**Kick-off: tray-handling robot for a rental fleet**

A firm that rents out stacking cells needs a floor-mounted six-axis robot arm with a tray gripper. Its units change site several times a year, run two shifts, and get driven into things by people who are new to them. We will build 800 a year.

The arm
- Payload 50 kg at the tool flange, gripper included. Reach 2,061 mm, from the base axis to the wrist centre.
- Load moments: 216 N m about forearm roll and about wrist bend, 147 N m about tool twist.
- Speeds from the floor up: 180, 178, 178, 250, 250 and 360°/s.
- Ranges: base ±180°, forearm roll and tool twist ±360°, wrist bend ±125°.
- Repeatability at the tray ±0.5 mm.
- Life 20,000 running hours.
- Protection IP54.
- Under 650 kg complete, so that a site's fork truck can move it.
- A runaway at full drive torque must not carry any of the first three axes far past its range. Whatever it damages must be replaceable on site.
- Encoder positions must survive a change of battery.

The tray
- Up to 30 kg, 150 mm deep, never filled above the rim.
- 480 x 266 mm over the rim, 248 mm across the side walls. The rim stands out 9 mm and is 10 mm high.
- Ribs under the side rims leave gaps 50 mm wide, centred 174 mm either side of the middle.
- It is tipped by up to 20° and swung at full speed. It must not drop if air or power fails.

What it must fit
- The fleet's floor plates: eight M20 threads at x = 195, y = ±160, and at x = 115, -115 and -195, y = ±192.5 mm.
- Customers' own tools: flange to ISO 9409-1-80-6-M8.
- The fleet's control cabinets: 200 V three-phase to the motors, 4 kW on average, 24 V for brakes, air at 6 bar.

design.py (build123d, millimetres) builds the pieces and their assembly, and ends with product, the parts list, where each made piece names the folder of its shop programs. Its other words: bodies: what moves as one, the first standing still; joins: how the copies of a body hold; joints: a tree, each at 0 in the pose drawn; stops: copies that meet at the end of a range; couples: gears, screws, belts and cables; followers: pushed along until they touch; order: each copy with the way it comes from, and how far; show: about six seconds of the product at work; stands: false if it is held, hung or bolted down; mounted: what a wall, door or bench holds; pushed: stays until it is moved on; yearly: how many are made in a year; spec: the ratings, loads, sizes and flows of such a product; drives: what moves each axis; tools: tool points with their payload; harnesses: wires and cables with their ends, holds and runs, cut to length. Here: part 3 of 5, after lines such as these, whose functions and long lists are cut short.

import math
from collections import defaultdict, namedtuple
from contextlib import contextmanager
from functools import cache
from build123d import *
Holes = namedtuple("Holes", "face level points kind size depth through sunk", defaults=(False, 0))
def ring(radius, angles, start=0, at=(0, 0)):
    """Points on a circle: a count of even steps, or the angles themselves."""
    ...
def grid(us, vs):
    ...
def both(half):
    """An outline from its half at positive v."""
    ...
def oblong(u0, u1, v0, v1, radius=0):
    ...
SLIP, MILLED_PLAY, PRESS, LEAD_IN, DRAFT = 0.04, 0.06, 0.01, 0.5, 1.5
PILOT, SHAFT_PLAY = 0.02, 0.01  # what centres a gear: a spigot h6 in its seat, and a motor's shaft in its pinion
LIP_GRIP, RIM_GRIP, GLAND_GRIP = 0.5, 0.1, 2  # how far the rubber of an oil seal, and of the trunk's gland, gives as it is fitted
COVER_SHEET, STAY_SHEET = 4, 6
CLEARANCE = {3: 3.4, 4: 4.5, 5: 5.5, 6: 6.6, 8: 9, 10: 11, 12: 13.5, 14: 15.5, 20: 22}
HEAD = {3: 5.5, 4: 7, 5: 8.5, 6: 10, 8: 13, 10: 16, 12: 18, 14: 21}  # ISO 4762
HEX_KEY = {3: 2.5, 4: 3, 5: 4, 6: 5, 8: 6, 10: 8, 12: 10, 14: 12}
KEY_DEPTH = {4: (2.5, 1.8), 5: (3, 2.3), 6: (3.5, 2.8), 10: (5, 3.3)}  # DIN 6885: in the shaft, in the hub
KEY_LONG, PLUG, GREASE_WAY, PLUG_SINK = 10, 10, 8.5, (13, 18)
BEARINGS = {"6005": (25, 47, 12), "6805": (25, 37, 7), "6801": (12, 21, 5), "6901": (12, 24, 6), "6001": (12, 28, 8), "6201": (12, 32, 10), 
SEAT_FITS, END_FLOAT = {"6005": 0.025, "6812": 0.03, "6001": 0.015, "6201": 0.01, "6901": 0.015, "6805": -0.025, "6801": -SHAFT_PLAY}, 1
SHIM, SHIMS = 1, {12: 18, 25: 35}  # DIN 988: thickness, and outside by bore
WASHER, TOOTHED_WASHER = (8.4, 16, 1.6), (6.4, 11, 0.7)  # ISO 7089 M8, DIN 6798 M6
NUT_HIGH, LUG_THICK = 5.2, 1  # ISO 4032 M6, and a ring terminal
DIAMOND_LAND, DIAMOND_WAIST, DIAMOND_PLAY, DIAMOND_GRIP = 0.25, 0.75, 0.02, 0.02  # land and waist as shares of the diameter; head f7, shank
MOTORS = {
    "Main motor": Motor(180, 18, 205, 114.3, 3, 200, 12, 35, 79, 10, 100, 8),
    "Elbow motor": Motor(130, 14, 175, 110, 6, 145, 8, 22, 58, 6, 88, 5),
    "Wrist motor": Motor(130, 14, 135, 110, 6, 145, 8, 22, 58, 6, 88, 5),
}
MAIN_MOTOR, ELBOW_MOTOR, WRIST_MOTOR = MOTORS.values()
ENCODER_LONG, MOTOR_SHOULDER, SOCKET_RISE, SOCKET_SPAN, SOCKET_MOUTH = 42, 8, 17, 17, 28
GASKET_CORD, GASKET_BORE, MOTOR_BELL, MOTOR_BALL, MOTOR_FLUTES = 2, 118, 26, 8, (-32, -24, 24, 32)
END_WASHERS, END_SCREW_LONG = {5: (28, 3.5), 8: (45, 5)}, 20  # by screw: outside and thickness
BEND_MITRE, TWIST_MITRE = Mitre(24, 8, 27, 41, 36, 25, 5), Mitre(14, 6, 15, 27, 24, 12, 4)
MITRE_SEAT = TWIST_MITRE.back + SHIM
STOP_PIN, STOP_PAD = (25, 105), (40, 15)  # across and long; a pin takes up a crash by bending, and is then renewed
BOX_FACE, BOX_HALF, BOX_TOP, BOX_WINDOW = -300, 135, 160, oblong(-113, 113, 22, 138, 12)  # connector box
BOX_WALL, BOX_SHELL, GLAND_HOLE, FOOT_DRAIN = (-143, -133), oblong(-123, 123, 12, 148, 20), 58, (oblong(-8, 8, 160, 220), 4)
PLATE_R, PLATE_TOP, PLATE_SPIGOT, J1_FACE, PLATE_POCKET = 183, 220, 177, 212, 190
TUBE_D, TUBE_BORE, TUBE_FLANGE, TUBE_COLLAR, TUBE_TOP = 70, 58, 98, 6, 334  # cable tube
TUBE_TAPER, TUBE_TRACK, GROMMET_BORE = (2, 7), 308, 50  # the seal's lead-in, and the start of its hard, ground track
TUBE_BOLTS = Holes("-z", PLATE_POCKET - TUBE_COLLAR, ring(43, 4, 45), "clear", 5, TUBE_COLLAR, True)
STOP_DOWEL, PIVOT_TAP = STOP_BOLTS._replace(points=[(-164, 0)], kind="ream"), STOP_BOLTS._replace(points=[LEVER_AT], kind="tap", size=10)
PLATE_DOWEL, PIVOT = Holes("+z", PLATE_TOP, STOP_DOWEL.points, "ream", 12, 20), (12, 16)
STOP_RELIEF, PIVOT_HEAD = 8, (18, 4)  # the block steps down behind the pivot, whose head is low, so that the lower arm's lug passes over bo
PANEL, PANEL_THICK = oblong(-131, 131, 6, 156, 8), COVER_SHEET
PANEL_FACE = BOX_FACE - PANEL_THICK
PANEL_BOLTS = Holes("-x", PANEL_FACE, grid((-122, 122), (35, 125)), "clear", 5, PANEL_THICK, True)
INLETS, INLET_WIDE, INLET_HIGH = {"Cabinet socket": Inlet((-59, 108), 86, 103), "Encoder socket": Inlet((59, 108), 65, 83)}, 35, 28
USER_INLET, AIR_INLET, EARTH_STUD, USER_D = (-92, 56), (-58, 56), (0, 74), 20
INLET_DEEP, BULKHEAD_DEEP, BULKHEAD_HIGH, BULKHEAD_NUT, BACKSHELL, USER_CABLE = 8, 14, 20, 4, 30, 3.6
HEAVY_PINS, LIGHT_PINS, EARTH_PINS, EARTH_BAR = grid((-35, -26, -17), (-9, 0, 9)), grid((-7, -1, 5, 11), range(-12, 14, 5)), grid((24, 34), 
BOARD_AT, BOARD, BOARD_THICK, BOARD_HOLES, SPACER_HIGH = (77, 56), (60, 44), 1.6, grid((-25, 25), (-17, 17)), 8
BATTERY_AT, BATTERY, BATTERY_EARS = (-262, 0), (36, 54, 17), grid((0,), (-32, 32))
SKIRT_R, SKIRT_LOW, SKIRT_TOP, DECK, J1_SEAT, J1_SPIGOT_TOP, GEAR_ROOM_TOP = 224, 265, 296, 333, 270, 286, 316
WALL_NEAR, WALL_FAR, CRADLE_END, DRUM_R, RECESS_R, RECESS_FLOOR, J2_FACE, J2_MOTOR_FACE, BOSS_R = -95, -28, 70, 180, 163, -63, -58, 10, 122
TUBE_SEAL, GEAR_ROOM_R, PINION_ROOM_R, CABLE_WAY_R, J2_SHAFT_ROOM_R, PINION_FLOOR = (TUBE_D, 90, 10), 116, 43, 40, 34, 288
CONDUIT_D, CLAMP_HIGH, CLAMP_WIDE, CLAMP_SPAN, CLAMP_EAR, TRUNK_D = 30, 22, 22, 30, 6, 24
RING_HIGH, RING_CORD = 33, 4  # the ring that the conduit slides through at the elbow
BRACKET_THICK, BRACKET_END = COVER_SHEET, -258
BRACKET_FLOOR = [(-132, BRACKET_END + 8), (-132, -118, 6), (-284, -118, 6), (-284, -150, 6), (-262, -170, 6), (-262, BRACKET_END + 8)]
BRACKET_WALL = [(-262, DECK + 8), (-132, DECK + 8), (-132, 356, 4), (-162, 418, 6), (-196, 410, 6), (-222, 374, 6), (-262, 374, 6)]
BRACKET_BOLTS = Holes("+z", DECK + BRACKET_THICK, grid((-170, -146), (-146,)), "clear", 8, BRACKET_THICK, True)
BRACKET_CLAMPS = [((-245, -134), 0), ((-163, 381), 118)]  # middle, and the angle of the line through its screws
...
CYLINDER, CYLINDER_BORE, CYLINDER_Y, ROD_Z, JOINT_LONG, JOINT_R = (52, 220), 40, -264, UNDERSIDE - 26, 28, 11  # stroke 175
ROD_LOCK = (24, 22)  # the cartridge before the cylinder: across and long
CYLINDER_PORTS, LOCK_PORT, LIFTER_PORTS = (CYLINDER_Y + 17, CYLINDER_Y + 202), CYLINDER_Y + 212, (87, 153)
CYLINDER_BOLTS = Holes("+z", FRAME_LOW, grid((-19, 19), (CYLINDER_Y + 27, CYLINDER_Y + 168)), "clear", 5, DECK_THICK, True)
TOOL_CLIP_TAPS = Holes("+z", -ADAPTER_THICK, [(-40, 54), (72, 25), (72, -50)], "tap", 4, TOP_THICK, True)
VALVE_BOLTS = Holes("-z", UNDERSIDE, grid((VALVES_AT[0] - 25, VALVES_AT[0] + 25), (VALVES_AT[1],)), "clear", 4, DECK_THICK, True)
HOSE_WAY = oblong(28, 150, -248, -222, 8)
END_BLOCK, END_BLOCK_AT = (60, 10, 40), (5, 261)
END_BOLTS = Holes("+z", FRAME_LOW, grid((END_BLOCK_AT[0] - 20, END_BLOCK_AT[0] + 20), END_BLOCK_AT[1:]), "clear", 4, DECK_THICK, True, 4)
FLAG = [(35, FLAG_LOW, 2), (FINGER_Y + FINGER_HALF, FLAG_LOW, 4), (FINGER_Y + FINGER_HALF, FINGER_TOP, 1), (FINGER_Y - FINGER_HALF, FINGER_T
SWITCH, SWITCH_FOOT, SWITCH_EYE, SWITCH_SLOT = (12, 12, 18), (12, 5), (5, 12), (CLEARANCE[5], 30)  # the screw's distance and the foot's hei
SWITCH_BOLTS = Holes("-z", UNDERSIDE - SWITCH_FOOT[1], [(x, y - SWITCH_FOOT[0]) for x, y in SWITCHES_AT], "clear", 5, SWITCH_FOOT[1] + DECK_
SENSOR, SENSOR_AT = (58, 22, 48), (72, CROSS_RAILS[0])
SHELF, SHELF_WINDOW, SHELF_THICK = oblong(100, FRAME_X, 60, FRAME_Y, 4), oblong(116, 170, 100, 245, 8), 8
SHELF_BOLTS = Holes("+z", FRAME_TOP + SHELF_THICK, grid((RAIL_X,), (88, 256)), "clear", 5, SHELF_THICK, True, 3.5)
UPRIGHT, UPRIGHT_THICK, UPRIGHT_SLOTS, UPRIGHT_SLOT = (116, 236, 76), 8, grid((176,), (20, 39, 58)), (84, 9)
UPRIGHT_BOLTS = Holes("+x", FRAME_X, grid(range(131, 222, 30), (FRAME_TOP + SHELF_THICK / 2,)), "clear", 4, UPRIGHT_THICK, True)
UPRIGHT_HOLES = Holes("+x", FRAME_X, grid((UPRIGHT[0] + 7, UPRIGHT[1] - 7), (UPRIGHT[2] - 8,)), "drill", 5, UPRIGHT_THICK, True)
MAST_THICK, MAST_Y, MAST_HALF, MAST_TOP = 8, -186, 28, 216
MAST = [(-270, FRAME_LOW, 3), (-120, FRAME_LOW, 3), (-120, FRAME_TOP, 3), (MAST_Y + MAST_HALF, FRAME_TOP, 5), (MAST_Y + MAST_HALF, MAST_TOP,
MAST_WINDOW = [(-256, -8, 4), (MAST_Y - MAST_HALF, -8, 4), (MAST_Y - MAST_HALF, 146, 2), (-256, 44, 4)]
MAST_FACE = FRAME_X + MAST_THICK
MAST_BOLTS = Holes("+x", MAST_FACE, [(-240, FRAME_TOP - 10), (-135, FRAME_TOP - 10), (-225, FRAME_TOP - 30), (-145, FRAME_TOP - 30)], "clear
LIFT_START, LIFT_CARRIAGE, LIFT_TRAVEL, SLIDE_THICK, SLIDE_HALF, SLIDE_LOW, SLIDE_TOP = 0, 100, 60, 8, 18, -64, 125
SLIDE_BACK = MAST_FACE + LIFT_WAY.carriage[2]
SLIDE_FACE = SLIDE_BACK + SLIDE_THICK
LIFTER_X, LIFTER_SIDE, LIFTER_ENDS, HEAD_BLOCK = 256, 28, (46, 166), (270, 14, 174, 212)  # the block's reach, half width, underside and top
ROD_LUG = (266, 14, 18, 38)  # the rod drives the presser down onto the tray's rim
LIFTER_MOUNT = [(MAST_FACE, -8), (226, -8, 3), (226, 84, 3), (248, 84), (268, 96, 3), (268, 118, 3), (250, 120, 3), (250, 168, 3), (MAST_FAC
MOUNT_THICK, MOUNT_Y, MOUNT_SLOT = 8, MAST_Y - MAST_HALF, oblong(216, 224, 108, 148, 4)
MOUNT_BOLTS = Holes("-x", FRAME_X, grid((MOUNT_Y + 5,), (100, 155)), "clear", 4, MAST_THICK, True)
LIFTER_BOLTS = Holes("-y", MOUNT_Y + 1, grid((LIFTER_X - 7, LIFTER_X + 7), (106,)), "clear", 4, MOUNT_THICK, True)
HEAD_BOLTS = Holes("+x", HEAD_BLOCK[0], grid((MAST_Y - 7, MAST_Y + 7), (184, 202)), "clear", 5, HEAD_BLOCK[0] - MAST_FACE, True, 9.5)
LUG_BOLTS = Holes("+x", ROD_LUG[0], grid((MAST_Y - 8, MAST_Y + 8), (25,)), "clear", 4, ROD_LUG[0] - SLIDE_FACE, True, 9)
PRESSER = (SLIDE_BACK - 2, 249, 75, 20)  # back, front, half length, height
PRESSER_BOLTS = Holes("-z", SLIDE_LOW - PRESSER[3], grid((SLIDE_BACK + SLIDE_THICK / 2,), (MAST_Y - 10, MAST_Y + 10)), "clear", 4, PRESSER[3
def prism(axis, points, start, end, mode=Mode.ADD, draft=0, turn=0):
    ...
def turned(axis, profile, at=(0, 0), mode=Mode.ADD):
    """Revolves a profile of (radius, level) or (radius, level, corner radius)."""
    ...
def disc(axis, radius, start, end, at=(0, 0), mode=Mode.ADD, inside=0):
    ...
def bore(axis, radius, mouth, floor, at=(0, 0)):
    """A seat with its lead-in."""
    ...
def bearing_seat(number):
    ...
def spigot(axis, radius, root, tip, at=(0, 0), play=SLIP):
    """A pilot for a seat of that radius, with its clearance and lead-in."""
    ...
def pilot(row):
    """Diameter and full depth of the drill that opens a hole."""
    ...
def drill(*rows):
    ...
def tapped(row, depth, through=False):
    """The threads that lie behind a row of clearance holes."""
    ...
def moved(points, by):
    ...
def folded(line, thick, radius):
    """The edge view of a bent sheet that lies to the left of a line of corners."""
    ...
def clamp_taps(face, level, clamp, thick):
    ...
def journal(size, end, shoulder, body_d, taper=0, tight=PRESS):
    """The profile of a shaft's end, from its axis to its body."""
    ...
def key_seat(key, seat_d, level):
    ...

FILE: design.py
@cache
def make_tube_shaft():
    start = TUBE_JOINT - TUBE_SPIGOT[1]
    with BuildPart() as tube:
        turned("z", journal(TUBE_SPIGOT[0], start, TUBE_JOINT, TUBE_SHAFT_D, tight=TUBE_GRIP) + journal(BEND_MITRE.bore, TUBE_SHAFT[3], TUBE_SHOULDER, TUBE_SHAFT_D)[::-1])
        disc("z", TUBE_SHAFT_BORE / 2, start, TUBE_SHAFT[3], mode=Mode.SUBTRACT)
        key_seat(BEND_MITRE.key, BEND_MITRE.bore, TUBE_KEYS[1])
    return tube.part


@cache
def make_rear_tube_shaft():
    with BuildPart() as tube:
        turned("z", journal(BEND_MITRE.bore, *TUBE_SHAFT[:2], ROOT_SEAL[0], SEAL_TAPER) + [(ROOT_SEAL[0] / 2, ROOT_TRACK[1]), (REAR_TUBE_D / 2, ROOT_TRACK[1]), (REAR_TUBE_D / 2, TUBE_JOINT), (0, TUBE_JOINT)])
        disc("z", TUBE_SHAFT_BORE / 2, TUBE_SHAFT[0], TUBE_JOINT, mode=Mode.SUBTRACT)
        bore("z", bearing_seat("6801"), TUBE_SHAFT[0], INNER_SHAFT[1] + END_FLOAT)
        bore("z", TUBE_SPIGOT[0] / 2, TUBE_JOINT, SOCKET_FLOOR)
        bore("z", (STEADY[0] - 2 * PRESS) / 2, SOCKET_FLOOR, STEADY_AT)
        key_seat(BEND_MITRE.key, BEND_MITRE.bore, TUBE_KEYS[0])
    return tube.part


def twist_shaft(levels, body_d, keys, taper=0):
    with BuildPart() as rod:
        turned("z", journal(TWIST_MITRE.bore, *levels[:2], body_d, taper) + journal(TWIST_MITRE.bore, levels[3], levels[2], body_d)[::-1])
        for level in keys:
            key_seat(TWIST_MITRE.key, TWIST_MITRE.bore, level)
    return rod.part


@cache
def make_inner_shaft():
    # The needles run on the bar's hard, ground skin; a taper leads it into them
    return twist_shaft(INNER_SHAFT, INNER_SHAFT_D, INNER_KEYS, 2)


@cache
def make_cross_shaft():
    return twist_shaft(CROSS_SHAFT, CROSS_SHAFT_D, CROSS_KEYS)


@cache
def make_cartridge():
    outside = BEARINGS["6201"][1]
    rim = (BEARINGS["6812"][0] + PRESS) / 2
    with BuildPart() as cartridge:
        turned("y", [(0, HEAD_SIDE), (rim, HEAD_SIDE), (rim, CARTRIDGE_BACK - CARTRIDGE_TAPER[1]), (rim - CARTRIDGE_TAPER[0], CARTRIDGE_BACK), (0, CARTRIDGE_BACK)])
        spigot("y", CARTRIDGE_SPIGOT_R, HEAD_SIDE, CARTRIDGE_NOSE)
        disc("y", outside / 2 - 2, CARTRIDGE_NOSE, CARTRIDGE_BACK, mode=Mode.SUBTRACT)
        bore("y", bearing_seat("6201"), CARTRIDGE_NOSE, CROSS_SHAFT[1])
        bore("y", bearing_seat("6201"), CARTRIDGE_BACK, CROSS_SHAFT[2])
        drill(CARTRIDGE_BOLTS)
    return cartridge.part


@cache
def make_nose_cap():
    with BuildPart() as cap:
        prism("x", oblong(-CAP_HALF, CAP_HALF, -CAP_HALF, CAP_HALF, 7), HEAD_FRONT, HEAD_FRONT + CAP_THICK)
        spigot("x", MITRE_ROOM_R - MILLED_PLAY / 2, HEAD_FRONT, HEAD_FRONT - CAP_SPIGOT)
        disc("x", CAP_BOSS_R, MITRE_SEAT, CAP_CROWN)
        bore("x", bearing_seat("6001"), MITRE_SEAT, INNER_SHAFT[-1])
        disc("x", TWIST_MITRE.hub / 2, INNER_SHAFT[-1], INNER_SHAFT[-1] + 1, mode=Mode.SUBTRACT)
        drill(CAP_BOLTS, tapped(RETAINER_BOLTS, 5))
    return cap.part


@cache
def make_bearing_retainer():
    with BuildPart() as retainer:
        disc("x", CAP_BOSS_R, RETAINER_BOLTS.level, MITRE_SEAT, inside=TWIST_MITRE.hub / 2 + 0.75)
        drill(RETAINER_BOLTS)
    return retainer.part


@cache
def make_cable_tube():
    with BuildPart() as tube:
        disc("z", TUBE_FLANGE / 2, TUBE_BOLTS.level, PLATE_POCKET)
        outside, inside = (TUBE_D - SLIP) / 2, TUBE_BORE / 2
        turned("z", [(0, PLATE_POCKET), (outside, PLATE_POCKET), (outside, TUBE_TOP - TUBE_TAPER[1]), (outside - TUBE_TAPER[0], TUBE_TOP), (0, TUBE_TOP)])
        turned("z", [(0, TUBE_BOLTS.level), (inside + 2, TUBE_BOLTS.level), (inside, TUBE_BOLTS.level + 3), (inside, TUBE_TOP - 1), (inside + 1, TUBE_TOP), (0, TUBE_TOP)], mode=Mode.SUBTRACT)
        drill(TUBE_BOLTS)
    return tube.part


@cache
def make_tool_flange():
    with BuildPart() as flange:
        spigot("z", FLANGE_R, FLANGE_THICK + FLANGE_RIM, 0)
        bore("z", REDUCERS["J6"].carrier, FLANGE_THICK + FLANGE_RIM, FLANGE_THICK)
        bore("z", FLANGE_BORE, 0, FLANGE_THICK)
        drill(FLANGE_TAPS, FLANGE_DOWEL, FLANGE_BOLTS, *ZERO_HOLES["Tool flange"])
    return flange.part


# ======== Sheet work

def inlet_bolts(inlet):
    return grid((-inlet.span / 2, inlet.span / 2), (-16, 16))


INLET_TAPS = Holes("-x", PANEL_FACE, [p for inlet in INLETS.values() for p in moved(inlet_bolts(inlet), inlet.at)], "tap", 4, PANEL_THICK, True)
SPACER_TAPS = Holes("-x", PANEL_FACE, moved(BOARD_HOLES, BOARD_AT), "tap", 3, PANEL_THICK, True)
EARTH_TAP = Holes("-x", PANEL_FACE, [EARTH_STUD], "tap", 6, PANEL_THICK, True)
STRAP_FACE = PANEL_FACE - TOOTHED_WASHER[2] - NUT_HIGH
TONGUE_TOP = TONGUE_LINE[1][1] + PANEL_THICK
GLAND_AT, GLAND_FACE = (0, TONGUE_TOP + CLAMP_HIGH), TONGUE_CLAMP[0][0] + CLAMP_WIDE / 2
BATTERY_TAPS = Holes("+z", TONGUE_TOP, moved(BATTERY_EARS, BATTERY_AT), "tap", 4, PANEL_THICK, True)
BRACKET_LINE = [(BRACKET_END, DECK + 8), (BRACKET_END, DECK), (BRACKET_END + 8, DECK)]
GUIDE_LINE = [(GUIDE_BEND, GUIDE_END), (GUIDE_FLOOR, GUIDE_END), (GUIDE_FLOOR, GUIDE_PAD_FACE), (GUIDE_BEND, GUIDE_PAD_FACE)]
LOOP_LINE = [(CASE_FRONT + LOOP_THICK, LOOP_LEG_LOW), (CASE_FRONT + LOOP_THICK, LOOP_HIGH + LOOP_THICK), (CASE_FRONT - LOOP_THICK, LOOP_HIGH + LOOP_THICK)]
SHIELD_FACE, TIE_FACE = -SHIELD_STEP - SHIELD_THICK, OUTLET_LINE[-1][1] - LID_THICK
# Each clamp's seat: face, level, place and the sheet's thickness
CLAMPS = {
    "base": ("+z", TONGUE_TOP, TONGUE_CLAMP, PANEL_THICK), "trunk": ("+y", POST_BOLTS.level, TRUNK_CLAMP, STAY_SHEET), "post": ("-y", WALL_FAR, POST_CLAMP, STAY_SHEET),
    "floor": ("+z", DECK + BRACKET_THICK, BRACKET_CLAMPS[0], BRACKET_THICK), "wall": ("+y", BRACKET_END + BRACKET_THICK, BRACKET_CLAMPS[1], BRACKET_THICK),
    "low": ("-y", SHIELD_FACE, SHIELD_CLAMPS[0], SHIELD_THICK), "high": ("-y", SHIELD_FACE, SHIELD_CLAMPS[1], SHIELD_THICK),
    "guide": ("+y", GUIDE_END + GUIDE_THICK, GUIDE_CLAMP, GUIDE_THICK), "arm": ("+y", ARM_PAD_FACE, ARM_CLAMP, CLAMP_ARM_THICK),
    "lid": ("-z", LID_HIGH, LID_CLAMP, LID_THICK), "loop": ("+z", LOOP_HIGH + LOOP_THICK, LOOP_CLAMP, LOOP_THICK),
}


@cache
def make_connector_plate():
    with BuildPart() as plate:
        prism("x", PANEL, PANEL_FACE, BOX_FACE)
        for inlet in INLETS.values():
            prism("x", centred(inlet.cut, INLET_WIDE, 3, inlet.at), PANEL_FACE, BOX_FACE, Mode.SUBTRACT)
        drill(PANEL_BOLTS, TONGUE_BOLTS, INLET_TAPS, SPACER_TAPS, EARTH_TAP, Holes("-x", PANEL_FACE, [USER_INLET, AIR_INLET], "drill", USER_D + 0.4, PANEL_THICK, True))
    return plate.part


@cache
def make_harness_tongue():
    with BuildPart() as tongue:
        prism("y", folded(TONGUE_LINE, PANEL_THICK, PANEL_THICK), -TONGUE_HALF, TONGUE_HALF)
        drill(tapped(TONGUE_BOLTS, PANEL_THICK, True), clamp_taps(*CLAMPS["base"]), BATTERY_TAPS)
    return tongue.part


@cache
def make_harness_post():
    with BuildPart() as post:
        prism("y", POST, WALL_FAR, POST_BOLTS.level)
        drill(POST_BOLTS, clamp_taps(*CLAMPS["trunk"]), clamp_taps(*CLAMPS["post"]))
    return post.part


@cache
def make_turret_bracket():
    with BuildPart() as bracket:
        prism("x", folded(BRACKET_LINE, BRACKET_THICK, BRACKET_THICK), BRACKET_WALL[0][0], BRACKET_WALL[1][0])
        prism("z", BRACKET_FLOOR, DECK, DECK + BRACKET_THICK)
        prism("y", BRACKET_WALL, BRACKET_END, BRACKET_END + BRACKET_THICK)
        drill(BRACKET_BOLTS, clamp_taps(*CLAMPS["floor"]), clamp_taps(*CLAMPS["wall"]))
    return bracket.part


def shield_line(k):
    knee = -SHIELD_TAB - SHIELD_STEP
    return [(-SHIELD_STEP, knee - CABLE_PLATES[k][2]), (-SHIELD_STEP, knee), (0, -SHIELD_TAB), (0, SHIELD_TAB)]


@cache
def cable_plate(k):
    with BuildPart() as plate:
        prism("x", folded(shield_line(k), SHIELD_THICK, SHIELD_THICK), -SHIELD_HALF, SHIELD_HALF)
        drill(Holes("-y", -SHIELD_THICK, SHIELD_BOLTS, "clear", 6, SHIELD_THICK, True))
        if SHIELD_CLAMPS[k]:
            drill(clamp_taps("-y", SHIELD_FACE, SHIELD_CLAMPS[k], SHIELD_THICK))
    return plate.part


def make_lower_cable_plate():
    return cable_plate(0)


def make_middle_cable_plate():
    return cable_plate(1)


def make_upper_cable_plate():
    return cable_plate(2)


@cache
def make_arm_hatch():
    with BuildPart() as hatch:
        prism("y", HATCH, HATCH_FACE, HATCH_FACE + HATCH_THICK)
        drill(HATCH_BOLTS)
    return hatch.part


@cache
def make_conduit_guide():
    with BuildPart() as guide:
        prism("z", folded(GUIDE_LINE, GUIDE_THICK, GUIDE_THICK), *GUIDE_STRIP)
        prism("y", GUIDE_SIDE, GUIDE_PAD_FACE - GUIDE_THICK, GUIDE_PAD_FACE)
        prism("y", GUIDE_WING, GUIDE_END, GUIDE_END + GUIDE_THICK)
        drill(GUIDE_BOLTS, clamp_taps(*CLAMPS["guide"]))
    return guide.part


@cache
def make_clamp_arm():
    with BuildPart() as arm:
        prism("y", CLAMP_ARM, ARM_PAD_FACE - CLAMP_ARM_THICK, ARM_PAD_FACE)
        drill(CLAMP_ARM_BOLTS, clamp_taps(*CLAMPS["arm"]))
    return arm.part


@cache
def make_elbow_cover():
    with BuildPart() as cover:
        prism("y", folded(LID_LINE, LID_THICK, LID_THICK), *LID_SIDES)
        for notch in LID_NOTCHES:
            prism("z", notch, LID_LEG_LOW, LID_HIGH + LID_THICK, Mode.SUBTRACT)
        drill(LID_BOLTS, LID_HOLES, clamp_taps(*CLAMPS["lid"]))
    return cover.part


@cache
def make_loop_bracket():
    with BuildPart() as bracket:
        prism("y", folded(LOOP_LINE, LOOP_THICK, LOOP_THICK), *LOOP_LEG)
        prism("z", LOOP_TOP, LOOP_HIGH, LOOP_HIGH + LOOP_THICK)
        drill(LOOP_BOLTS, clamp_taps(*CLAMPS["loop"]))
    return bracket.part


@cache
def make_outlet_plate():
    with BuildPart() as plate:
        prism("z", folded(OUTLET_LINE, LID_THICK, LID_THICK), *OUTLET_STRIP)
        prism("x", OUTLET_WEB, CASE_FRONT, OUTLET_BOLTS.level)
        prism("y", OUTLET_LEG, TIE_FACE, TIE_FACE + LID_THICK)
        for at in TIES.values():
            for spot in ring(TIE_SPAN / 2, 2, at=at):
                prism("y", centred(*TIE_SLOT, TIE_SLOT[0] / 2, spot), TIE_FACE, TIE_FACE + LID_THICK, Mode.SUBTRACT)
        drill(OUTLET_BOLTS, OUTLET_CLIP_TAP, Holes("+x", OUTLET_BOLTS.level, [USER_OUTLET, AIR_OUTLET], "drill", USER_D + 0.4, LID_THICK, True))
    return plate.part


@cache
def make_battery_board():
    with BuildPart() as board:
        prism("z", oblong(-BOARD[0] / 2, BOARD[0] / 2, -BOARD[1] / 2, BOARD[1] / 2), 0, BOARD_THICK)
        drill(Holes("+z", BOARD_THICK, BOARD_HOLES, "drill", 3.2, BOARD_THICK, True))
    return board.part


# ======== Gripper

def way_holes(guide):
    return grid((0,), range(guide.end, guide.length, guide.pitch))


def centred(wide, long, radius=0, at=(0, 0)):
    return moved(oblong(-wide / 2, wide / 2, -long / 2, long / 2, radius), at)


WAY_TAPS = Holes("-z", UNDERSIDE, [p for x in (-WAY_X, WAY_X) for p in moved(way_holes(JAW_WAY), (x, WAY_START))], "tap", 3, DECK_THICK, True)
BLOCK_TOP, BLOCK_Y = UNDERSIDE - JAW_WAY.carriage[2], MOVING_JAW_Y + JAW_THICK + BLOCK[1] / 2
MOVING_JAW_BOLTS = Holes("-y", MOVING_JAW_Y, [p for x in (-WAY_X, WAY_X) for p in moved(BLOCK_TAPS.points, (x, BLOCK_TOP))], "clear", 4, JAW_THICK, True, 4.5)
YOKE_FACE = MOVING_JAW_Y + JAW_THICK
YOKE_BOLTS = MOVING_JAW_BOLTS._replace(points=grid((-125, -40, 40, 125), (ROD_Z,)))
ROD_TAP = Holes("-y", YOKE_FACE, [(0, ROD_Z)], "tap", 10, YOKE[1], True)

LEDGE_BOLTS = [Holes(face, level, [p for x in (-FINGER_X, FINGER_X) for p in moved(LEDGE_TAPS.points, (x, LEDGE_Z)) + moved(LIP_TAPS.points, (x, LIP_Z))], "clear", 4, JAW_THICK, True, 4.5) for face, level in (("-y", -FRAME_Y), ("+y", YOKE_FACE))]
GUSSET_BOLTS = [Holes(row.face, level, [p for x in (-GUSSET_X, GUSSET_X) for p in moved(row.points, (x, 0))], "clear", 4, thick, True, sunk)
                for row, level, thick, sunk in zip(GUSSET_TAPS, (FRAME_LOW, -FRAME_Y), (DECK_THICK, JAW_THICK), (4, 0))]
LIFT_TAPS = Holes("+x", MAST_FACE, moved(way_holes(LIFT_WAY), (MAST_Y, LIFT_START)), "tap", 3, MAST_THICK, True)
SLIDE_BOLTS = Holes("+x", SLIDE_FACE, moved(LIFT_WAY.taps, (MAST_Y, LIFT_CARRIAGE)), "clear", 3, SLIDE_THICK, True, 3.5)
LUG_TAP = Holes("+z", ROD_LUG[3], [(LIFTER_X, MAST_Y)], "tap", 6, 10)
FLAG_TAPS = Holes("+x", BLOCK[0] / 2, grid((-6, 6), (-10,)), "tap", 4, 7)
FLAG_BOLTS = Holes("+x", WAY_X + FLAG_TAPS.level + COVER_SHEET, moved(FLAG_TAPS.points, (BLOCK_Y, BLOCK_TOP)), "clear", 4, COVER_SHEET, True)


def rail_section():
    """20 x 40 profile with six slots of 6."""
    slot = [(-a, b) for a, b in RAIL_SLOT] + RAIL_SLOT[::-1]
    half = RAIL_WIDE / 2
    side = [*[(b, a - half) for a, b in slot], *[(b, a + half) for a, b in slot], (half, 2 * half), *[(-a, b + half) for a, b in slot], (-half, 2 * half)]
    return side + [(-u, -v) for u, v in side]


def rail(half_long):
    prism("y", rail_section(), -half_long, half_long)
    prism("y", RAIL_VOID, -half_long, half_long, Mode.SUBTRACT)
    for at in RAIL_TAPS[0].points:
        disc("y", pilot(RAIL_TAPS[0])[0] / 2, -half_long, half_long, at, Mode.SUBTRACT)


@cache
def make_long_rail():
    with BuildPart() as part:
        rail(FRAME_Y)
        drill(RAIL_BOLTS)
    return part.part


@cache
def make_cross_rail():
    with BuildPart() as part:
        rail(FRAME_X - RAIL_WIDE)
        drill(*[row._replace(through=True) for row in RAIL_TAPS])
    return part.part


@cache
def make_adapter():
    with BuildPart() as adapter:
        disc("z", ADAPTER_R, -ADAPTER_THICK, 0)
        spigot("z", FLANGE_BORE, 0, 5)
        drill(tapped(TOOL_BOLTS._replace(depth=TOP_THICK), ADAPTER_THICK, True)._replace(kind="clear"), ADAPTER_DOWEL)
    return adapter.part


@cache
def make_top_plate():
    with BuildPart() as plate:
        prism("z", TOP_PLATE, FRAME_TOP, -ADAPTER_THICK)
        drill(TOOL_BOLTS, TOP_BOLTS, TOOL_CLIP_TAPS, TOP_DOWEL)
    return plate.part


@cache
def make_frame_plate():
    with BuildPart() as plate:
        prism("z", centred(2 * FRAME_X, 2 * FRAME_Y, 2), UNDERSIDE, FRAME_LOW)
        for window in (*FRAME_WINDOWS, HOSE_WAY):
            prism("z", window, UNDERSIDE, FRAME_LOW, Mode.SUBTRACT)
        for x, y in SWITCH_BOLTS.points:
            prism("z", centred(*SWITCH_SLOT, SWITCH_SLOT[0] / 2, (x, y + 4)), UNDERSIDE, FRAME_LOW, Mode.SUBTRACT)
        drill(FRAME_BOLTS, JAW_BOLTS, CYLINDER_BOLTS, VALVE_BOLTS, END_BOLTS, GUSSET_BOLTS[0], WAY_TAPS)
    return plate.part


def jaw(front, top):
    inner = JAW_HALF - FINGER_WIDE
    half = [(JAW_HALF, top), (JAW_HALF, JAW_TIP, 3), (inner, JAW_TIP, 3), (inner, top - JAW_BAR, 6)]
    prism("y", half + [(-x, *rest) for x, *rest in half[::-1]], front, front + JAW_THICK)


@cache
def make_fixed_jaw():
    with BuildPart() as part:
        jaw(-FRAME_Y, UNDERSIDE)
        for (x, long), side in grid(JAW_SLOTS, (-1, 1)):
            prism("y", centred(long, JAW_SLOT_WIDE, JAW_SLOT_WIDE / 2, (side * x, UNDERSIDE - JAW_BAR / 2)), -FRAME_Y, JAW_THICK - FRAME_Y, Mode.SUBTRACT)
        for at in FINGER_SLOTS:
            prism("y", centred(*FINGER_SLOT, FINGER_SLOT[0] / 2, at), -FRAME_Y, JAW_THICK - FRAME_Y, Mode.SUBTRACT)
        drill(tapped(JAW_BOLTS, 9), LEDGE_BOLTS[0], GUSSET_BOLTS[1])
    return part.part


@cache
def make_moving_jaw():
    with BuildPart() as part:
        jaw(MOVING_JAW_Y, MOVING_JAW_TOP)
        for x in (-JAW_HALF, JAW_HALF):
            prism("y", centred(2 * JAW_NOTCH[0], 2 * JAW_NOTCH[1], 2, (x, MOVING_JAW_TOP)), MOVING_JAW_Y, MOVING_JAW_Y + JAW_THICK, Mode.SUBTRACT)
        prism("y", oblong(-JOINT_R - 1, JOINT_R + 1, ROD_Z - JOINT_R - 1, FRAME_LOW, JOINT_R + 1), MOVING_JAW_Y, YOKE_FACE, Mode.SUBTRACT)
        drill(MOVING_JAW_BOLTS, YOKE_BOLTS, LEDGE_BOLTS[1])
    return part.part


@cache
def make_jaw_yoke():
    with BuildPart() as yoke:
        prism("y", centred(YOKE[0], YOKE[2], 0, *ROD_TAP.points), YOKE_FACE, YOKE_FACE + YOKE[1])
        drill(ROD_TAP, tapped(YOKE_BOLTS, 8))
    return yoke.part


@cache
def make_jaw_gusset():
    with BuildPart() as gusset:
        prism("x", GUSSET, -GUSSET_THICK / 2, GUSSET_THICK / 2)
        drill(*GUSSET_TAPS)
    return gusset.part


@cache
def make_jaw_lip():
    with BuildPart() as lip:
        prism("z", centred(*LIP, 3), 0, LEDGE_THICK)
        drill(LIP_TAPS)
    return lip.part


@cache
def make_jaw_ledge():
    with BuildPart() as ledge:
        prism("z", centred(*PAD[:2], 3), 0, LEDGE_THICK)
        drill(LEDGE_TAPS)
    return ledge.part


@cache
def make_jaw_pad():
    with BuildPart() as pad:
        prism("z", centred(*PAD[:2], 3), 0, PAD[2])
    return pad.part


@cache
def make_jaw_block():
    with BuildPart() as block:
        prism("z", centred(*BLOCK[:2]), -BLOCK[2], 0)
        drill(BLOCK_BOLTS, BLOCK_TAPS, FLAG_TAPS)
    return block.part


@cache
def make_jaw_flag():
    with BuildPart() as flag:
        prism("x", FLAG, FLAG_BOLTS.level - COVER_SHEET, FLAG_BOLTS.level)
        drill(FLAG_BOLTS)
    return flag.part


@cache
def make_end_block():
    with BuildPart() as block:
        prism("z", centred(*END_BLOCK[:2], at=END_BLOCK_AT), UNDERSIDE - END_BLOCK[2], UNDERSIDE)
        drill(tapped(END_BOLTS, 9))
    return block.part


@cache
def make_shelf():
    with BuildPart() as shelf:
        prism("z", SHELF, FRAME_TOP, FRAME_TOP + SHELF_THICK)
        prism("z", SHELF_WINDOW, FRAME_TOP, FRAME_TOP + SHELF_THICK, Mode.SUBTRACT)
        prism("z", oblong(FRAME_X - UPRIGHT_THICK, FRAME_X, UPRIGHT[0] - 0.5, UPRIGHT[1] + 0.5), FRAME_TOP, FRAME_TOP + SHELF_THICK, Mode.SUBTRACT)
        drill(SHELF_BOLTS, tapped(UPRIGHT_BOLTS, 10))
    return shelf.part


@cache
def make_slotted_upright():
    with BuildPart() as upright:
        prism("x", oblong(*UPRIGHT[:2], FRAME_TOP, UPRIGHT[2], 2), FRAME_X - UPRIGHT_THICK, FRAME_X)
        for at in UPRIGHT_SLOTS:
            prism("x", centred(*UPRIGHT_SLOT, UPRIGHT_SLOT[1] / 2, at), FRAME_X - UPRIGHT_THICK, FRAME_X, Mode.SUBTRACT)
        drill(UPRIGHT_BOLTS, UPRIGHT_HOLES)
    return upright.part


@cache
def make_mast():
    with BuildPart() as mast:
        prism("x", MAST, FRAME_X, MAST_FACE)
        prism("x", MAST_WINDOW, FRAME_X, MAST_FACE, Mode.SUBTRACT)
        drill(MAST_BOLTS, MOUNT_BOLTS, LIFT_TAPS, tapped(HEAD_BOLTS, MAST_THICK, True))
    return mast.part


@cache
def make_lifter_mount():
    with BuildPart() as mount:
        prism("y", LIFTER_MOUNT, LIFTER_BOLTS.level, LIFTER_BOLTS.level + MOUNT_THICK)
        prism("y", MOUNT_SLOT, LIFTER_BOLTS.level, LIFTER_BOLTS.level + MOUNT_THICK, Mode.SUBTRACT)
        drill(tapped(MOUNT_BOLTS, 9), LIFTER_BOLTS)
    return mount.part


@cache
def make_slide():
    with BuildPart() as slide:
        prism("x", oblong(MAST_Y - SLIDE_HALF, MAST_Y + SLIDE_HALF, SLIDE_LOW, SLIDE_TOP), SLIDE_BACK, SLIDE_FACE)
        drill(SLIDE_BOLTS, tapped(LUG_BOLTS, SLIDE_THICK, True), tapped(PRESSER_BOLTS, 9))
    return slide.part


@cache
def make_head_block():
    reach, half, low, top = HEAD_BLOCK
    with BuildPart() as block:
        prism("x", oblong(MAST_Y - half, MAST_Y + half, low, top), MAST_FACE, reach)
        drill(HEAD_BOLTS)
    return block.part


@cache
def make_rod_lug():
    reach, half, low, top = ROD_LUG
    with BuildPart() as lug:
        prism("x", oblong(MAST_Y - half, MAST_Y + half, low, top), SLIDE_FACE, reach)
        drill(LUG_BOLTS, LUG_TAP)
    return lug.part


@cache
def make_presser_bar():
    back, front, half, high = PRESSER
    with BuildPart() as bar:
        prism("y", oblong(back, front, SLIDE_LOW - high, SLIDE_LOW), MAST_Y - half, MAST_Y + half)
        drill(PRESSER_BOLTS)
    return bar.part


# ======== Bought units

def motor_bolts(motor):
    return Holes("-z", -motor.flange, ring(motor.bolt_circle / 2, 4, 45), "clear", motor.bolt, motor.flange, True)


def shaft_tap(motor):
    return Holes("+z", motor.shaft_long, [(0, 0)], "tap", motor.end_screw, 2.5 * motor.end_screw)


def motor_inside(motor):
    """Radii of the stator's outside and bore, and the levels of stator, brake and both bearings."""
    end = -motor.length
    return 0.41 * motor.side, 0.24 * motor.side, (end + 60, -26), (end + 22, end + 52), (-10, end + 10)


def motor_sockets(motor):
    """The mouths of the power and the encoder socket."""
    return [(motor.side / 2 + SOCKET_RISE, side * SOCKET_SPAN, SOCKET_MOUTH - motor.length) for side in (1, -1)]


@cache
def make_motor_housing(name):
    motor = MOTORS[name]
    half, end = motor.side / 2, -motor.length
    outside, _, _, _, bearings = motor_inside(motor)
    notch = motor.bolt_circle / math.sqrt(8) - HEAD[motor.bolt] * 0.75
    bell = 0 if motor is MAIN_MOTOR else MOTOR_BELL
    with BuildPart() as housing:
        side = [(half, -notch, 3), (half, notch, 3), (notch, notch, 7)]
        prism("z", [(*tuple(Vector(u, v).rotate(Axis.Z, 90 * k))[:2], r) for k in range(4) for u, v, r in side], end + bell, -motor.flange)
        if bell:
            # Between the end shields the round stator shows, with ribs beside it and a tie bolt in each corner
            barrel = end + bell + 10, -motor.flange - 20
            for k in range(4):
                for v in MOTOR_FLUTES:
                    prism("z", centred(5, 3, at=(half, v)), *barrel, Mode.SUBTRACT, turn=90 * k)
                prism("z", centred(18, 40, at=(half, 0)), *barrel, Mode.SUBTRACT, turn=90 * k)
            disc("z", half - 4, *barrel)
            for at in ring(half - 5, 4, 45):
                disc("z", 3.5, end + bell, barrel[1], at)
            turned("z", [(0, end), (half - 2, end, 4), (half - 2, end + bell), (0, end + bell)])
        prism("z", centred(motor.side, motor.side, motor.side / 11), -motor.flange, 0)
        spigot("z", motor.spigot / 2, 0, motor.spigot_high, play=PILOT)
        # Encoder cap with its screw bosses
        cap = motor.encoder / 2
        turned("z", [(0, end), (cap + 4, end), (cap + 4, end - 8), (cap, end - 8), (cap - 1, end - ENCODER_LONG + 6, 3), (cap - 12, end - ENCODER_LONG + 6), (cap - 13, end - ENCODER_LONG, 2), (0, end - ENCODER_LONG)])
        for at in ring(cap + 2, 4, 45):
            turned("z", [(0, end), (7, end), (7, end - 22), (3.5, end - 22), (3.5, end - 26), (0, end - 26)], at)
        if bell:
            # Ribs and terminal cover on the cap, screws in the bell
            for angle in range(60, 301, 30):
                prism("z", oblong(cap - 4, cap + 3, -2, 2), end - 30, end - 4, turn=angle)
            prism("z", oblong(cap - 5, cap + 14, -15, 15, 3), end - 34, end - 4)
            for at in ring(half - 9, 4, 22.5):
                disc("z", 3.5, end - 4, end + 1, at)
        # Angled sockets
        for (x, y, z), radius in zip(motor_sockets(motor), (11, 7)):
            prism("z", oblong(half - 8, x + radius, y - radius, y + radius, 4), end + 2, z - 8)
            disc("z", radius - 1, z - 8, z, (x, y))
        turned("z", [(0, motor.spigot_high), (motor.shaft / 2 + 2.5, motor.spigot_high), (motor.shaft / 2 + 2.5, -20), (outside, -20), (outside, end + 20), (motor.shaft / 2 + 2.5, end + 20), (motor.shaft / 2 + 2.5, end - 4), (cap - 6, end - 4), (cap - 6, end - 32), (0, end - 32)], mode=Mode.SUBTRACT)
        for level in bearings:
            disc("z", motor.shaft / 2 + 2 + MOTOR_BALL + SLIP, level - MOTOR_BALL / 2 - SLIP, level + MOTOR_BALL / 2 + SLIP, mode=Mode.SUBTRACT)
        disc("z", GASKET_BORE / 2 + 1.2 * GASKET_CORD, -0.8 * GASKET_CORD, 0, mode=Mode.SUBTRACT, inside=GASKET_BORE / 2 - 0.1 * GASKET_CORD)
        drill(motor_bolts(motor))
    return housing.part


@cache
def make_motor_stator(name):
    outside, inside, (start, end), _, _ = motor_inside(MOTORS[name])
    with BuildPart() as stator:
        disc("z", outside, start + 8, end - 8, inside=inside)
        turned("z", oblong(inside + 2, outside - 5, start, end, 5))
    return stator.part


def fitted_key(key, seat_d, start, end):
    low = seat_d / 2 - KEY_DEPTH[key][0]
    prism("x", oblong(-key / 2, key / 2, start, end, key / 2), low, low + sum(KEY_DEPTH[key]) - 0.3)


@cache
def make_motor_rotor(name):
    motor = MOTORS[name]
    outside, inside, stack, brake, _ = motor_inside(motor)
    with BuildPart() as rotor:
        disc("z", motor.shaft / 2 + 2, -motor.length, MOTOR_SHOULDER)
        spigot("z", motor.shaft / 2, MOTOR_SHOULDER, motor.shaft_long, play=SHAFT_PLAY)
        fitted_key(motor.key, motor.shaft, MOTOR_SHOULDER + 3, motor.shaft_long - 4)
        disc("z", inside - 0.7, stack[0] + 8, stack[1] - 8)
        disc("z", outside - 12, brake[0] + 5, brake[0] + 9)
        disc("z", 5, -motor.length - 20, -motor.length)
        disc("z", 24, -motor.length - 20, -motor.length - 18)
        drill(shaft_tap(motor))
    return rotor.part


@cache
def make_motor_brake(name):
    outside, _, _, (start, end), _ = motor_inside(MOTORS[name])
    with BuildPart() as brake:
        disc("z", outside, start, end, inside=MOTORS[name].shaft / 2 + 6)
        disc("z", outside - 10, start + 4.8, start + 9.2, mode=Mode.SUBTRACT)
    return brake.part


@cache
def make_motor_encoder(name):
    motor = MOTORS[name]
    with BuildPart() as encoder:
        disc("z", motor.encoder / 2 - 6, -motor.length - 26, -motor.length - 4)
        disc("z", 27, -motor.length - 22, -motor.length - 4, mode=Mode.SUBTRACT)
    return encoder.part


@cache
def make_motor_ball_cage(name):
    inside = MOTORS[name].shaft / 2 + 2 + SLIP / 2
    with BuildPart() as cage:
        disc("z", inside + MOTOR_BALL, -MOTOR_BALL / 2, MOTOR_BALL / 2, inside=inside)
    return cage.part


def main_bearings(reducer):
    """Half the section of the two angular-contact rows, and their levels."""
    half = (reducer.spigot - reducer.carrier) / 5 + 0.5
    return half, (reducer.levels[0] + SEAL_WIDE + 2 * half, 0.7 * reducer.levels[3])


def races(reducer):
    half, levels = main_bearings(reducer)
    for level in levels:
        turned("z", ring(half, 4, at=(reducer.carrier, level)), mode=Mode.SUBTRACT)


@cache
def make_reducer_case(joint):
    reducer = REDUCERS[joint]
    start, first, second, end = reducer.levels
    with BuildPart() as case:
        if joint in INPUT_BRIDGES:
            _, circle, radius, _, high = reducer.cranks
            span = circle + radius + 1
            turned("z", [(span, end), (span + 3, end), (span + 3, high + 3), (0, high + 3), (0, high + 0.5), (span, high + 0.5)])
            prism("z", centred(3 * span, INPUT_BRIDGES[joint]), end, high + 3, Mode.INTERSECT)
        disc("z", reducer.flange, first, second)
        spigot("z", reducer.body, first, start)
        if joint == "J3":
            spigot("z", reducer.spigot, second, end - J3_REGISTER[1])
        spigot("z", J3_REGISTER[0] if joint == "J3" else reducer.spigot, second, end, play=PILOT)
        disc("z", reducer.carrier + 0.5, start, end, mode=Mode.SUBTRACT)
        disc("z", reducer.carrier + SEAL_WIDE, start, start + SEAL_WIDE, mode=Mode.SUBTRACT)
        races(reducer)
        drill(reducer.case_holes)
        if joint == "J5":
            drill(reducer.case_holes._replace(points=BEND_COVER_BOLTS.points, size=BEND_COVER_BOLTS.size))
    return case.part


@cache
def make_reducer_carrier(joint):
    reducer = REDUCERS[joint]
    end = reducer.carrier_holes.level or reducer.levels[3]
    with BuildPart() as carrier:
        spigot("z", reducer.carrier, end, 0, play=PILOT)
        races(reducer)
        if reducer.cranks:
            count, circle, radius, low, high = reducer.cranks
            for at in ring(circle, count):
                turned("z", [(0, end), (radius / 3, end), (radius / 3, low), (radius, low), (radius, high), (radius / 2, high), (radius / 2, high - 2), (radius / 3, high - 2), (radius / 3, high), (0, high)], at)
                disc("z", radius / 3, 0, 5, at, Mode.SUBTRACT)
        disc("z", reducer.bore, 0 if joint != "J6" else SEAL_WIDE, end, mode=Mode.SUBTRACT)
        if reducer.collar:
            disc("z", reducer.bore + 4 + SLIP / 2, reducer.collar - SLIP, reducer.collar + 8 + SLIP, mode=Mode.SUBTRACT)
        if joint in FACE_RINGS:
            size, cord = FACE_RINGS[joint], FACE_CORD
            disc("z", size / 2 + 1.2 * cord, 0, 0.8 * cord, mode=Mode.SUBTRACT, inside=size / 2 - 0.1 * cord)
        drill(reducer.carrier_holes)
        if joint in CARRIER_DOWELS:
            drill(CARRIER_DOWELS[joint])
    return carrier.part


@cache
def make_reducer_input(joint):
    reducer = REDUCERS[joint]
    key, size, start, end = reducer.key
    with BuildPart() as part:
        turned("z", reducer.shaft)
        if joint in ("J5", "J6"):
            key_seat(key, size, (start + end) / 2)
        elif reducer.collar:
            fitted_key(*reducer.key)
        if reducer.collar:
            disc("z", reducer.bore + 4, reducer.collar, reducer.collar + 8, inside=reducer.bore - 2)
            drill(Holes("-z", reducer.collar, ring(reducer.bore + 1.2, COLLAR_GAPS[0]), "drill", COLLAR_GAPS[1], 8, True))
        else:
            prism("z", oblong(0, size / 2 + KEY_DEPTH[key][1], -key / 2, key / 2), start, end, Mode.SUBTRACT)
            drill(INPUT_BOLTS[joint])
    return part.part


@cache
def make_reducer_main_bearing(joint):
    with BuildPart() as row:
        turned("z", ring(main_bearings(REDUCERS[joint])[0] - SLIP, 4, at=(REDUCERS[joint].carrier, 0)))
    return row.part


def oil_seal(size, outside, wide):
    """DIN 3760 form A, its closed side at z = 0, before seat and shaft squeeze it."""
    lip, rim = size / 2, outside / 2 + RIM_GRIP
    with BuildPart() as seal:
        turned("z", [(lip + 1, 0), (rim, 0), (rim, wide), (rim - 1.2, wide), (rim - 1.2, 1.5), (lip + 2, 1.5), (lip + 2, wide - 1), (lip + 0.6, wide - 1), (lip - LIP_GRIP, wide - 2)])
    return seal.part


@cache
def make_reducer_seal(joint):
    return oil_seal(2 * REDUCERS[joint].carrier, 2 * (REDUCERS[joint].carrier + SEAL_WIDE), SEAL_WIDE)


def make_tube_seal():
    return oil_seal(*TUBE_SEAL)


def make_cheek_seal():
    return oil_seal(*CHEEK_SEAL)


def make_root_seal():
    return oil_seal(*ROOT_SEAL)


def make_neck_seal():
    return oil_seal(*NECK_SEAL)


def make_seal_ring():
    inside, outside = BEND_MITRE.bore / 2, NECK_SEAL[0] / 2
    with BuildPart() as part:
        turned("z", [(inside, 0), (outside - 0.9, 0), (outside, SEAL_TAPER), (outside, SEAL_RING), (inside, SEAL_RING)])
    return part.part


def bearing_ring(name, start, end, inset=0):
    size, outside, wide = BEARINGS[name]
    with BuildPart() as part:
        disc("z", (size + (outside - size) * end) / 2, inset, wide - inset, inside=(size + (outside - size) * start) / 2)
    return part.part


@cache
def make_bearing_inner_ring(name):
    return bearing_ring(name, 0, 0.3)


@cache
def make_bearing_ball_cage(name):
    return bearing_ring(name, 0.305, 0.695, 0.6)


@cache
def make_bearing_outer_ring(name):
    return bearing_ring(name, 0.7, 1)


def hex_socket(size, top, deep):
    prism("z", ring(size / math.sqrt(3), 6), top - deep, top, Mode.SUBTRACT)


@cache
def make_screw(size, length):
    head = HEAD[size] / 2
    with BuildPart() as screw:
        turned("z", [(0, -length), (size / 2 - 0.4, -length), (size / 2, 0.4 - length), (size / 2, 0), (head, 0), (head, 0.9 * size), (head - 0.1 * size, size), (0, size)])
        hex_socket(HEX_KEY[size], size, 0.55 * size)
    return screw.part


@cache
def make_end_screw(size):
    """ISO 10642, from the top of its head."""
    with BuildPart() as screw:
        turned("z", [(0, -END_SCREW_LONG), (size / 2 - 0.4, -END_SCREW_LONG), (size / 2, 0.4 - END_SCREW_LONG), (size / 2, -0.62 * size), (1.12 * size, 0), (0, 0)])
        hex_socket(HEX_KEY[size] - 1, 0, 0.38 * size)
    return screw.part


@cache
def make_end_washer(size):
    outside, thick = END_WASHERS[size]
    hole = CLEARANCE[size] / 2
    with BuildPart() as washer:
        turned("z", [(hole, -thick), (outside / 2, -thick), (outside / 2, 0), (1.12 * size, 0), (hole, hole - 1.12 * size)])
    return washer.part


@cache
def make_earth_nut():
    with BuildPart() as nut:
        prism("z", ring(10 / math.sqrt(3), 6), 0, NUT_HIGH)
        disc("z", EARTH_TAP.size / 2, 0, NUT_HIGH, mode=Mode.SUBTRACT)
    return nut.part


def make_steady_bearing():
    with BuildPart() as cup:
        disc("z", STEADY[0] / 2, 0, STEADY[1])
        chamfer(cup.edges().filter_by(GeomType.CIRCLE), LEAD_IN)
        bore("z", (INNER_SHAFT_D + SLIP) / 2, STEADY[1], 0)
    return cup.part


@cache
def flat_ring(inside, outside, thick):
    with BuildPart() as part:
        disc("z", outside / 2, 0, thick, inside=inside / 2)
    return part.part


def make_shim(size):
    return flat_ring(size + 0.1, SHIMS[size], SHIM)


def make_washer():
    return flat_ring(*WASHER)


def make_toothed_washer():
    return flat_ring(*TOOTHED_WASHER)


def make_retaining_ring():
    with BuildPart() as part:
        add(flat_ring(43, RING_GROOVE[0], 1.75))
        prism("z", oblong(0, RING_GROOVE[0], -5, 5), 0, RING_GROOVE[1], Mode.SUBTRACT)
    return part.part


def make_trunk_grommet():
    # It only guards the tube's edge: the trunk twists 13 clear of it
    rim, inside = TUBE_BORE / 2, GROMMET_BORE / 2
    with BuildPart() as grommet:
        turned("z", [(inside, -10, 2), (rim - 1, -10), (rim, -8), (rim, 0), (rim + 4, 0), (rim + 4, 4, 2), (inside, 4, 4)])
    return grommet.part


def make_trunk_gland():
    # It grips the trunk where the clamp holds it still, and the clamp keeps it in the wall
    rim, inside, near, far = GLAND_HOLE / 2 + GLAND_GRIP, TRUNK_D / 2, BOX_WALL[0] + GLAND_GRIP / 2, BOX_WALL[1]
    with BuildPart() as gland:
        turned("x", [(inside, GLAND_FACE), (rim + 2, GLAND_FACE), (rim + 2, near), (rim, near), (rim, far), (rim - 4, far + 6), (inside + 4, far + 6, 3), (inside + 2, far + 14), (inside, far + 14)], GLAND_AT)
    return gland.part


@cache
def make_grease_plug():
    with BuildPart() as plug:
        disc("z", PLUG / 2, -8, 0)
        hex_socket(5, 0, 4)
    return plug.part


@cache
def make_stop_pad():
    with BuildPart() as pad:
        turned("z", [(0, 0), (STOP_PAD[0] / 2, 0), (STOP_PAD[0] / 2, STOP_PAD[1], 2), (0, STOP_PAD[1])])
        drill(STOP_PAD_BOLT)
    return pad.part


def make_shoulder_screw():
    # From its shoulder
    radius, high, core = (PIVOT[0] - SLIP) / 2, PIVOT[1], PIVOT_TAP.size / 2
    head, top = PIVOT_HEAD[0] / 2, high + PIVOT_HEAD[1]
    with BuildPart() as screw:
        turned("z", [(0, -16), (core, -16), (core, 0), (radius, 0), (radius, high), (head, high), (head, top), (0, top)])
        hex_socket(6, top, 4)
    return screw.part

@cache
def make_dowel(size, length):
    with BuildPart() as pin:
        disc("z", size / 2, 0, length)
        chamfer(pin.edges().filter_by(GeomType.CIRCLE), LEAD_IN)
    return pin.part


@cache
def make_diamond_pin(size, length, sunk):
    # The head's two lands lie toward +y and -y
    radius = size / 2
    land, waist = DIAMOND_LAND * radius, DIAMOND_WAIST * radius
    with BuildPart() as pin:
        spigot("z", radius, sunk, length, play=DIAMOND_PLAY)
        prism("z", both([(waist, 0), (land, radius), (-land, radius), (-waist, 0)]), sunk, length, Mode.INTERSECT)
        spigot("z", radius, sunk, 0, play=-DIAMOND_GRIP)
    return pin.part


@cache
def make_key(size):
    with BuildPart() as key:
        prism("x", centred(size, KEY_LONG, size / 2), 0, size)
    return key.part


@cache
def make_o_ring(size, cord):
    with BuildPart() as part:
        Torus((size + cord) / 2, cord / 2)
    return part.part


CLAMP_BOLTS = Holes("+z", CLAMP_EAR, ring(CLAMP_SPAN, 2), "clear", 4, CLAMP_EAR, True)


@cache
def make_conduit_clamp(size=CONDUIT_D):
    with BuildPart() as clamp:
        prism("z", centred(2 * CLAMP_SPAN + 14, CLAMP_WIDE, 4), 0, CLAMP_EAR)
        prism("y", [(-CLAMP_HIGH, 0), (CLAMP_HIGH, 0), (CLAMP_HIGH, 2 * CLAMP_HIGH, CLAMP_HIGH), (-CLAMP_HIGH, 2 * CLAMP_HIGH, CLAMP_HIGH)], -CLAMP_WIDE / 2, CLAMP_WIDE / 2)
        disc("y", size / 2, -CLAMP_WIDE / 2, CLAMP_WIDE / 2, (0, CLAMP_HIGH), Mode.SUBTRACT)
        drill(CLAMP_BOLTS)
    return clamp.part


def make_harness_clamp():
    return make_conduit_clamp(TRUNK_D)


@cache
def make_guide_ring():
    with BuildPart() as guide:
        prism("z", oblong(-CLAMP_SPAN - 7, CLAMP_SPAN + 7, -16, 7, 4), 0, CLAMP_EAR)
        turned("y", oblong(RING_HIGH - RING_CORD - 0.5, RING_HIGH - 0.5, -15, -7, 1.5), (0, RING_HIGH))
        disc("y", RING_HIGH - RING_CORD, -16, 7, (0, RING_HIGH), Mode.SUBTRACT)
        drill(CLAMP_BOLTS)
    return guide.part


def inlet_socket(inlet):
    with BuildPart() as socket:
        prism("z", centred(inlet.span + 10, 43, 5), 0, 4)
        prism("z", centred(inlet.span - 10, 43, 5), 4, INLET_HIGH)
        prism("z", centred(inlet.cut - 2, INLET_WIDE - 2, 3), -INLET_DEEP, 0)
        disc("y", 3, -26, 26, (0, 18))
        prism("z", centred(inlet.cut, INLET_WIDE, 3), 12, INLET_HIGH, Mode.SUBTRACT)
        drill(Holes("+z", 4, inlet_bolts(inlet), "clear", 4, 4, True))
    return socket.part


def make_cabinet_socket():
    with BuildPart() as socket:
        add(inlet_socket(INLETS["Cabinet socket"]))
        prism("z", EARTH_BAR[0], -INLET_DEEP, -INLET_DEEP - EARTH_BAR[1])
    return socket.part


def make_encoder_socket():
    return inlet_socket(INLETS["Encoder socket"])


def bulkhead(barrel, mouth, passage):
    with BuildPart() as part:
        prism("z", ring(14.5, 6), 0, 5)
        disc("z", USER_D / 2, -BULKHEAD_DEEP, 0)
        disc("z", barrel / 2, 5, BULKHEAD_HIGH)
        disc("z", mouth / 2, 8, BULKHEAD_HIGH, mode=Mode.SUBTRACT, inside=mouth / 2 - 2)
        if passage:
            disc("z", passage / 2, -BULKHEAD_DEEP, BULKHEAD_HIGH, mode=Mode.SUBTRACT)
    return part.part


@cache
def make_user_socket():
    return bulkhead(23, 19, 0)


@cache
def make_air_port():
    return bulkhead(21, 15, 4)


@cache
def make_bulkhead_nut():
    with BuildPart() as nut:
        prism("z", ring(14, 6), 0, BULKHEAD_NUT)
        disc("z", USER_D / 2, 0, BULKHEAD_NUT, mode=Mode.SUBTRACT)
    return nut.part


def make_socket_backshell():
    with BuildPart() as shell:
        turned("z", [(0, 0), (12, 0), (12, BACKSHELL - 12), (7, BACKSHELL - 9), (5.5, BACKSHELL, 2), (0, BACKSHELL)])
        prism("z", ring(8.5, 6), BACKSHELL - 9, BACKSHELL - 3)
        disc("z", USER_D / 2, 0, BACKSHELL - 14, mode=Mode.SUBTRACT)
        disc("z", USER_CABLE / 2, 0, BACKSHELL, mode=Mode.SUBTRACT)
    return shell.part


@cache
def make_board_spacer():
    with BuildPart() as spacer:
        disc("z", 3, 0, SPACER_HIGH, inside=1.6)
    return spacer.part


@cache
def make_battery():
    with BuildPart() as pack:
        prism("z", centred(*BATTERY[:2], 4), 0, BATTERY[2])
        prism("z", centred(12, BATTERY[1] + 20, 4), 0, 3)
        drill(Holes("+z", 3, BATTERY_EARS, "clear", 4, 3, True))
    return pack.part


@cache
def make_slot_nut():
    with BuildPart() as nut:
        prism("x", [(4.8, -1.8), (4.8, -3.4), (3.1, -5.2), (-3.1, -5.2), (-4.8, -3.4), (-4.8, -1.8)], -5, 5)
        disc("z", 2.5, -6, 0, mode=Mode.SUBTRACT)
    return nut.part


@cache
def make_rail_cap():
    with BuildPart() as cap:
        prism("z", centred(RAIL_WIDE, RAIL_HIGH, 1.5), 0, RAIL_CAP)
        for at in RAIL_TAPS[0].points:
            disc("z", (pilot(RAIL_TAPS[0])[0] + PEG_GRIP) / 2, -6, 0, at)
            disc("z", 2.5, RAIL_CAP - 1, RAIL_CAP, at, Mode.SUBTRACT)
    return cap.part


def way_bolts(guide):
    return Holes("+z", guide.rail[1], way_holes(guide), "clear", 3, guide.rail[1], True, 4.5)


def guide_rail(guide):
    wide, high = guide.rail
    with BuildPart() as part:
        prism("z", oblong(-wide / 2, wide / 2, 0, guide.length), 0, high)
        drill(way_bolts(guide))
    return part.part


@cache
def make_jaw_guide():
    return guide_rail(JAW_WAY)


def make_lift_guide():
    return guide_rail(LIFT_WAY)


CYLINDER_TAPS, LIFTER_TAPS, VALVE_TAPS = tapped(CYLINDER_BOLTS, 7), tapped(LIFTER_BOLTS, 7), tapped(VALVE_BOLTS, 8)
SENSOR_BOLTS = Holes("+z", FRAME_TOP + SENSOR[2], ring(20, 2, at=SENSOR_AT), "clear", 5, SENSOR[2], True, SENSOR[2] - 4.5)
ROD_END = YOKE_FACE - JOINT_LONG


def carriage_taps(guide):
    return Holes("+z", guide.carriage[2], guide.taps, "tap", 3, 4.5)


def guide_carriage(guide):
    wide, long, high = guide.carriage
    with BuildPart() as carriage:
        prism("z", centred(wide, long, 1), 3, high)
        prism("z", centred(guide.rail[0] + SLIP, long), 0, guide.rail[1] + SLIP, Mode.SUBTRACT)
        drill(carriage_taps(guide))
    return carriage.part


@cache
def make_jaw_carriage():
    return guide_carriage(JAW_WAY)


def make_lift_carriage():
    return guide_carriage(LIFT_WAY)


@cache
def make_jaw_cylinder():
    wide, long = CYLINDER
    with BuildPart() as barrel:
        prism("y", centred(wide, wide, 2, (0, ROD_Z)), CYLINDER_Y, CYLINDER_Y + long)
        prism("y", centred(ROD_LOCK[0], wide - 4, 4, (0, ROD_Z)), CYLINDER_Y + long, CYLINDER_Y + long + ROD_LOCK[1])
        disc("y", CYLINDER_BORE / 2, CYLINDER_Y + 16, CYLINDER_Y + 28 + JAW_TRAVEL[1] - JAW_TRAVEL[0], (0, ROD_Z), Mode.SUBTRACT)
        disc("y", 6 + SLIP, CYLINDER_Y + 16, CYLINDER_Y + long + ROD_LOCK[1], (0, ROD_Z), Mode.SUBTRACT)
        for y, side in zip((*CYLINDER_PORTS, LOCK_PORT), (1, 1, -1)):
            disc("x", 5, side * wide / 2, side * (wide / 2 + 8), (y, ROD_Z))
            disc("x", 1.25, side * 10, side * (wide / 2 + 8), (y, ROD_Z), Mode.SUBTRACT)
        drill(CYLINDER_TAPS._replace(through=True))
    return barrel.part


@cache
def make_jaw_piston():
    back, radius, stud = CYLINDER_Y + 16 - JAW_TRAVEL[0], CYLINDER_BORE / 2 - SLIP, ROD_TAP.size / 2
    with BuildPart() as piston:
        turned("y", [(0, back), (radius, back), (radius, back + 12), (6, back + 12), (6, ROD_END), (stud, ROD_END), (stud, ROD_END + 10), (0, ROD_END + 10)], (0, ROD_Z))
    return piston.part


@cache
def make_floating_joint():
    stud = ROD_TAP.size / 2
    with BuildPart() as joint:
        turned("y", [(stud, ROD_END), (8, ROD_END), (8, ROD_END + 10), (JOINT_R, ROD_END + 10), (JOINT_R, YOKE_FACE), (stud, YOKE_FACE), (stud, YOKE_FACE + 15), (0, YOKE_FACE + 15), (0, ROD_END + 12), (stud, ROD_END + 12)], (0, ROD_Z))
    return joint.part
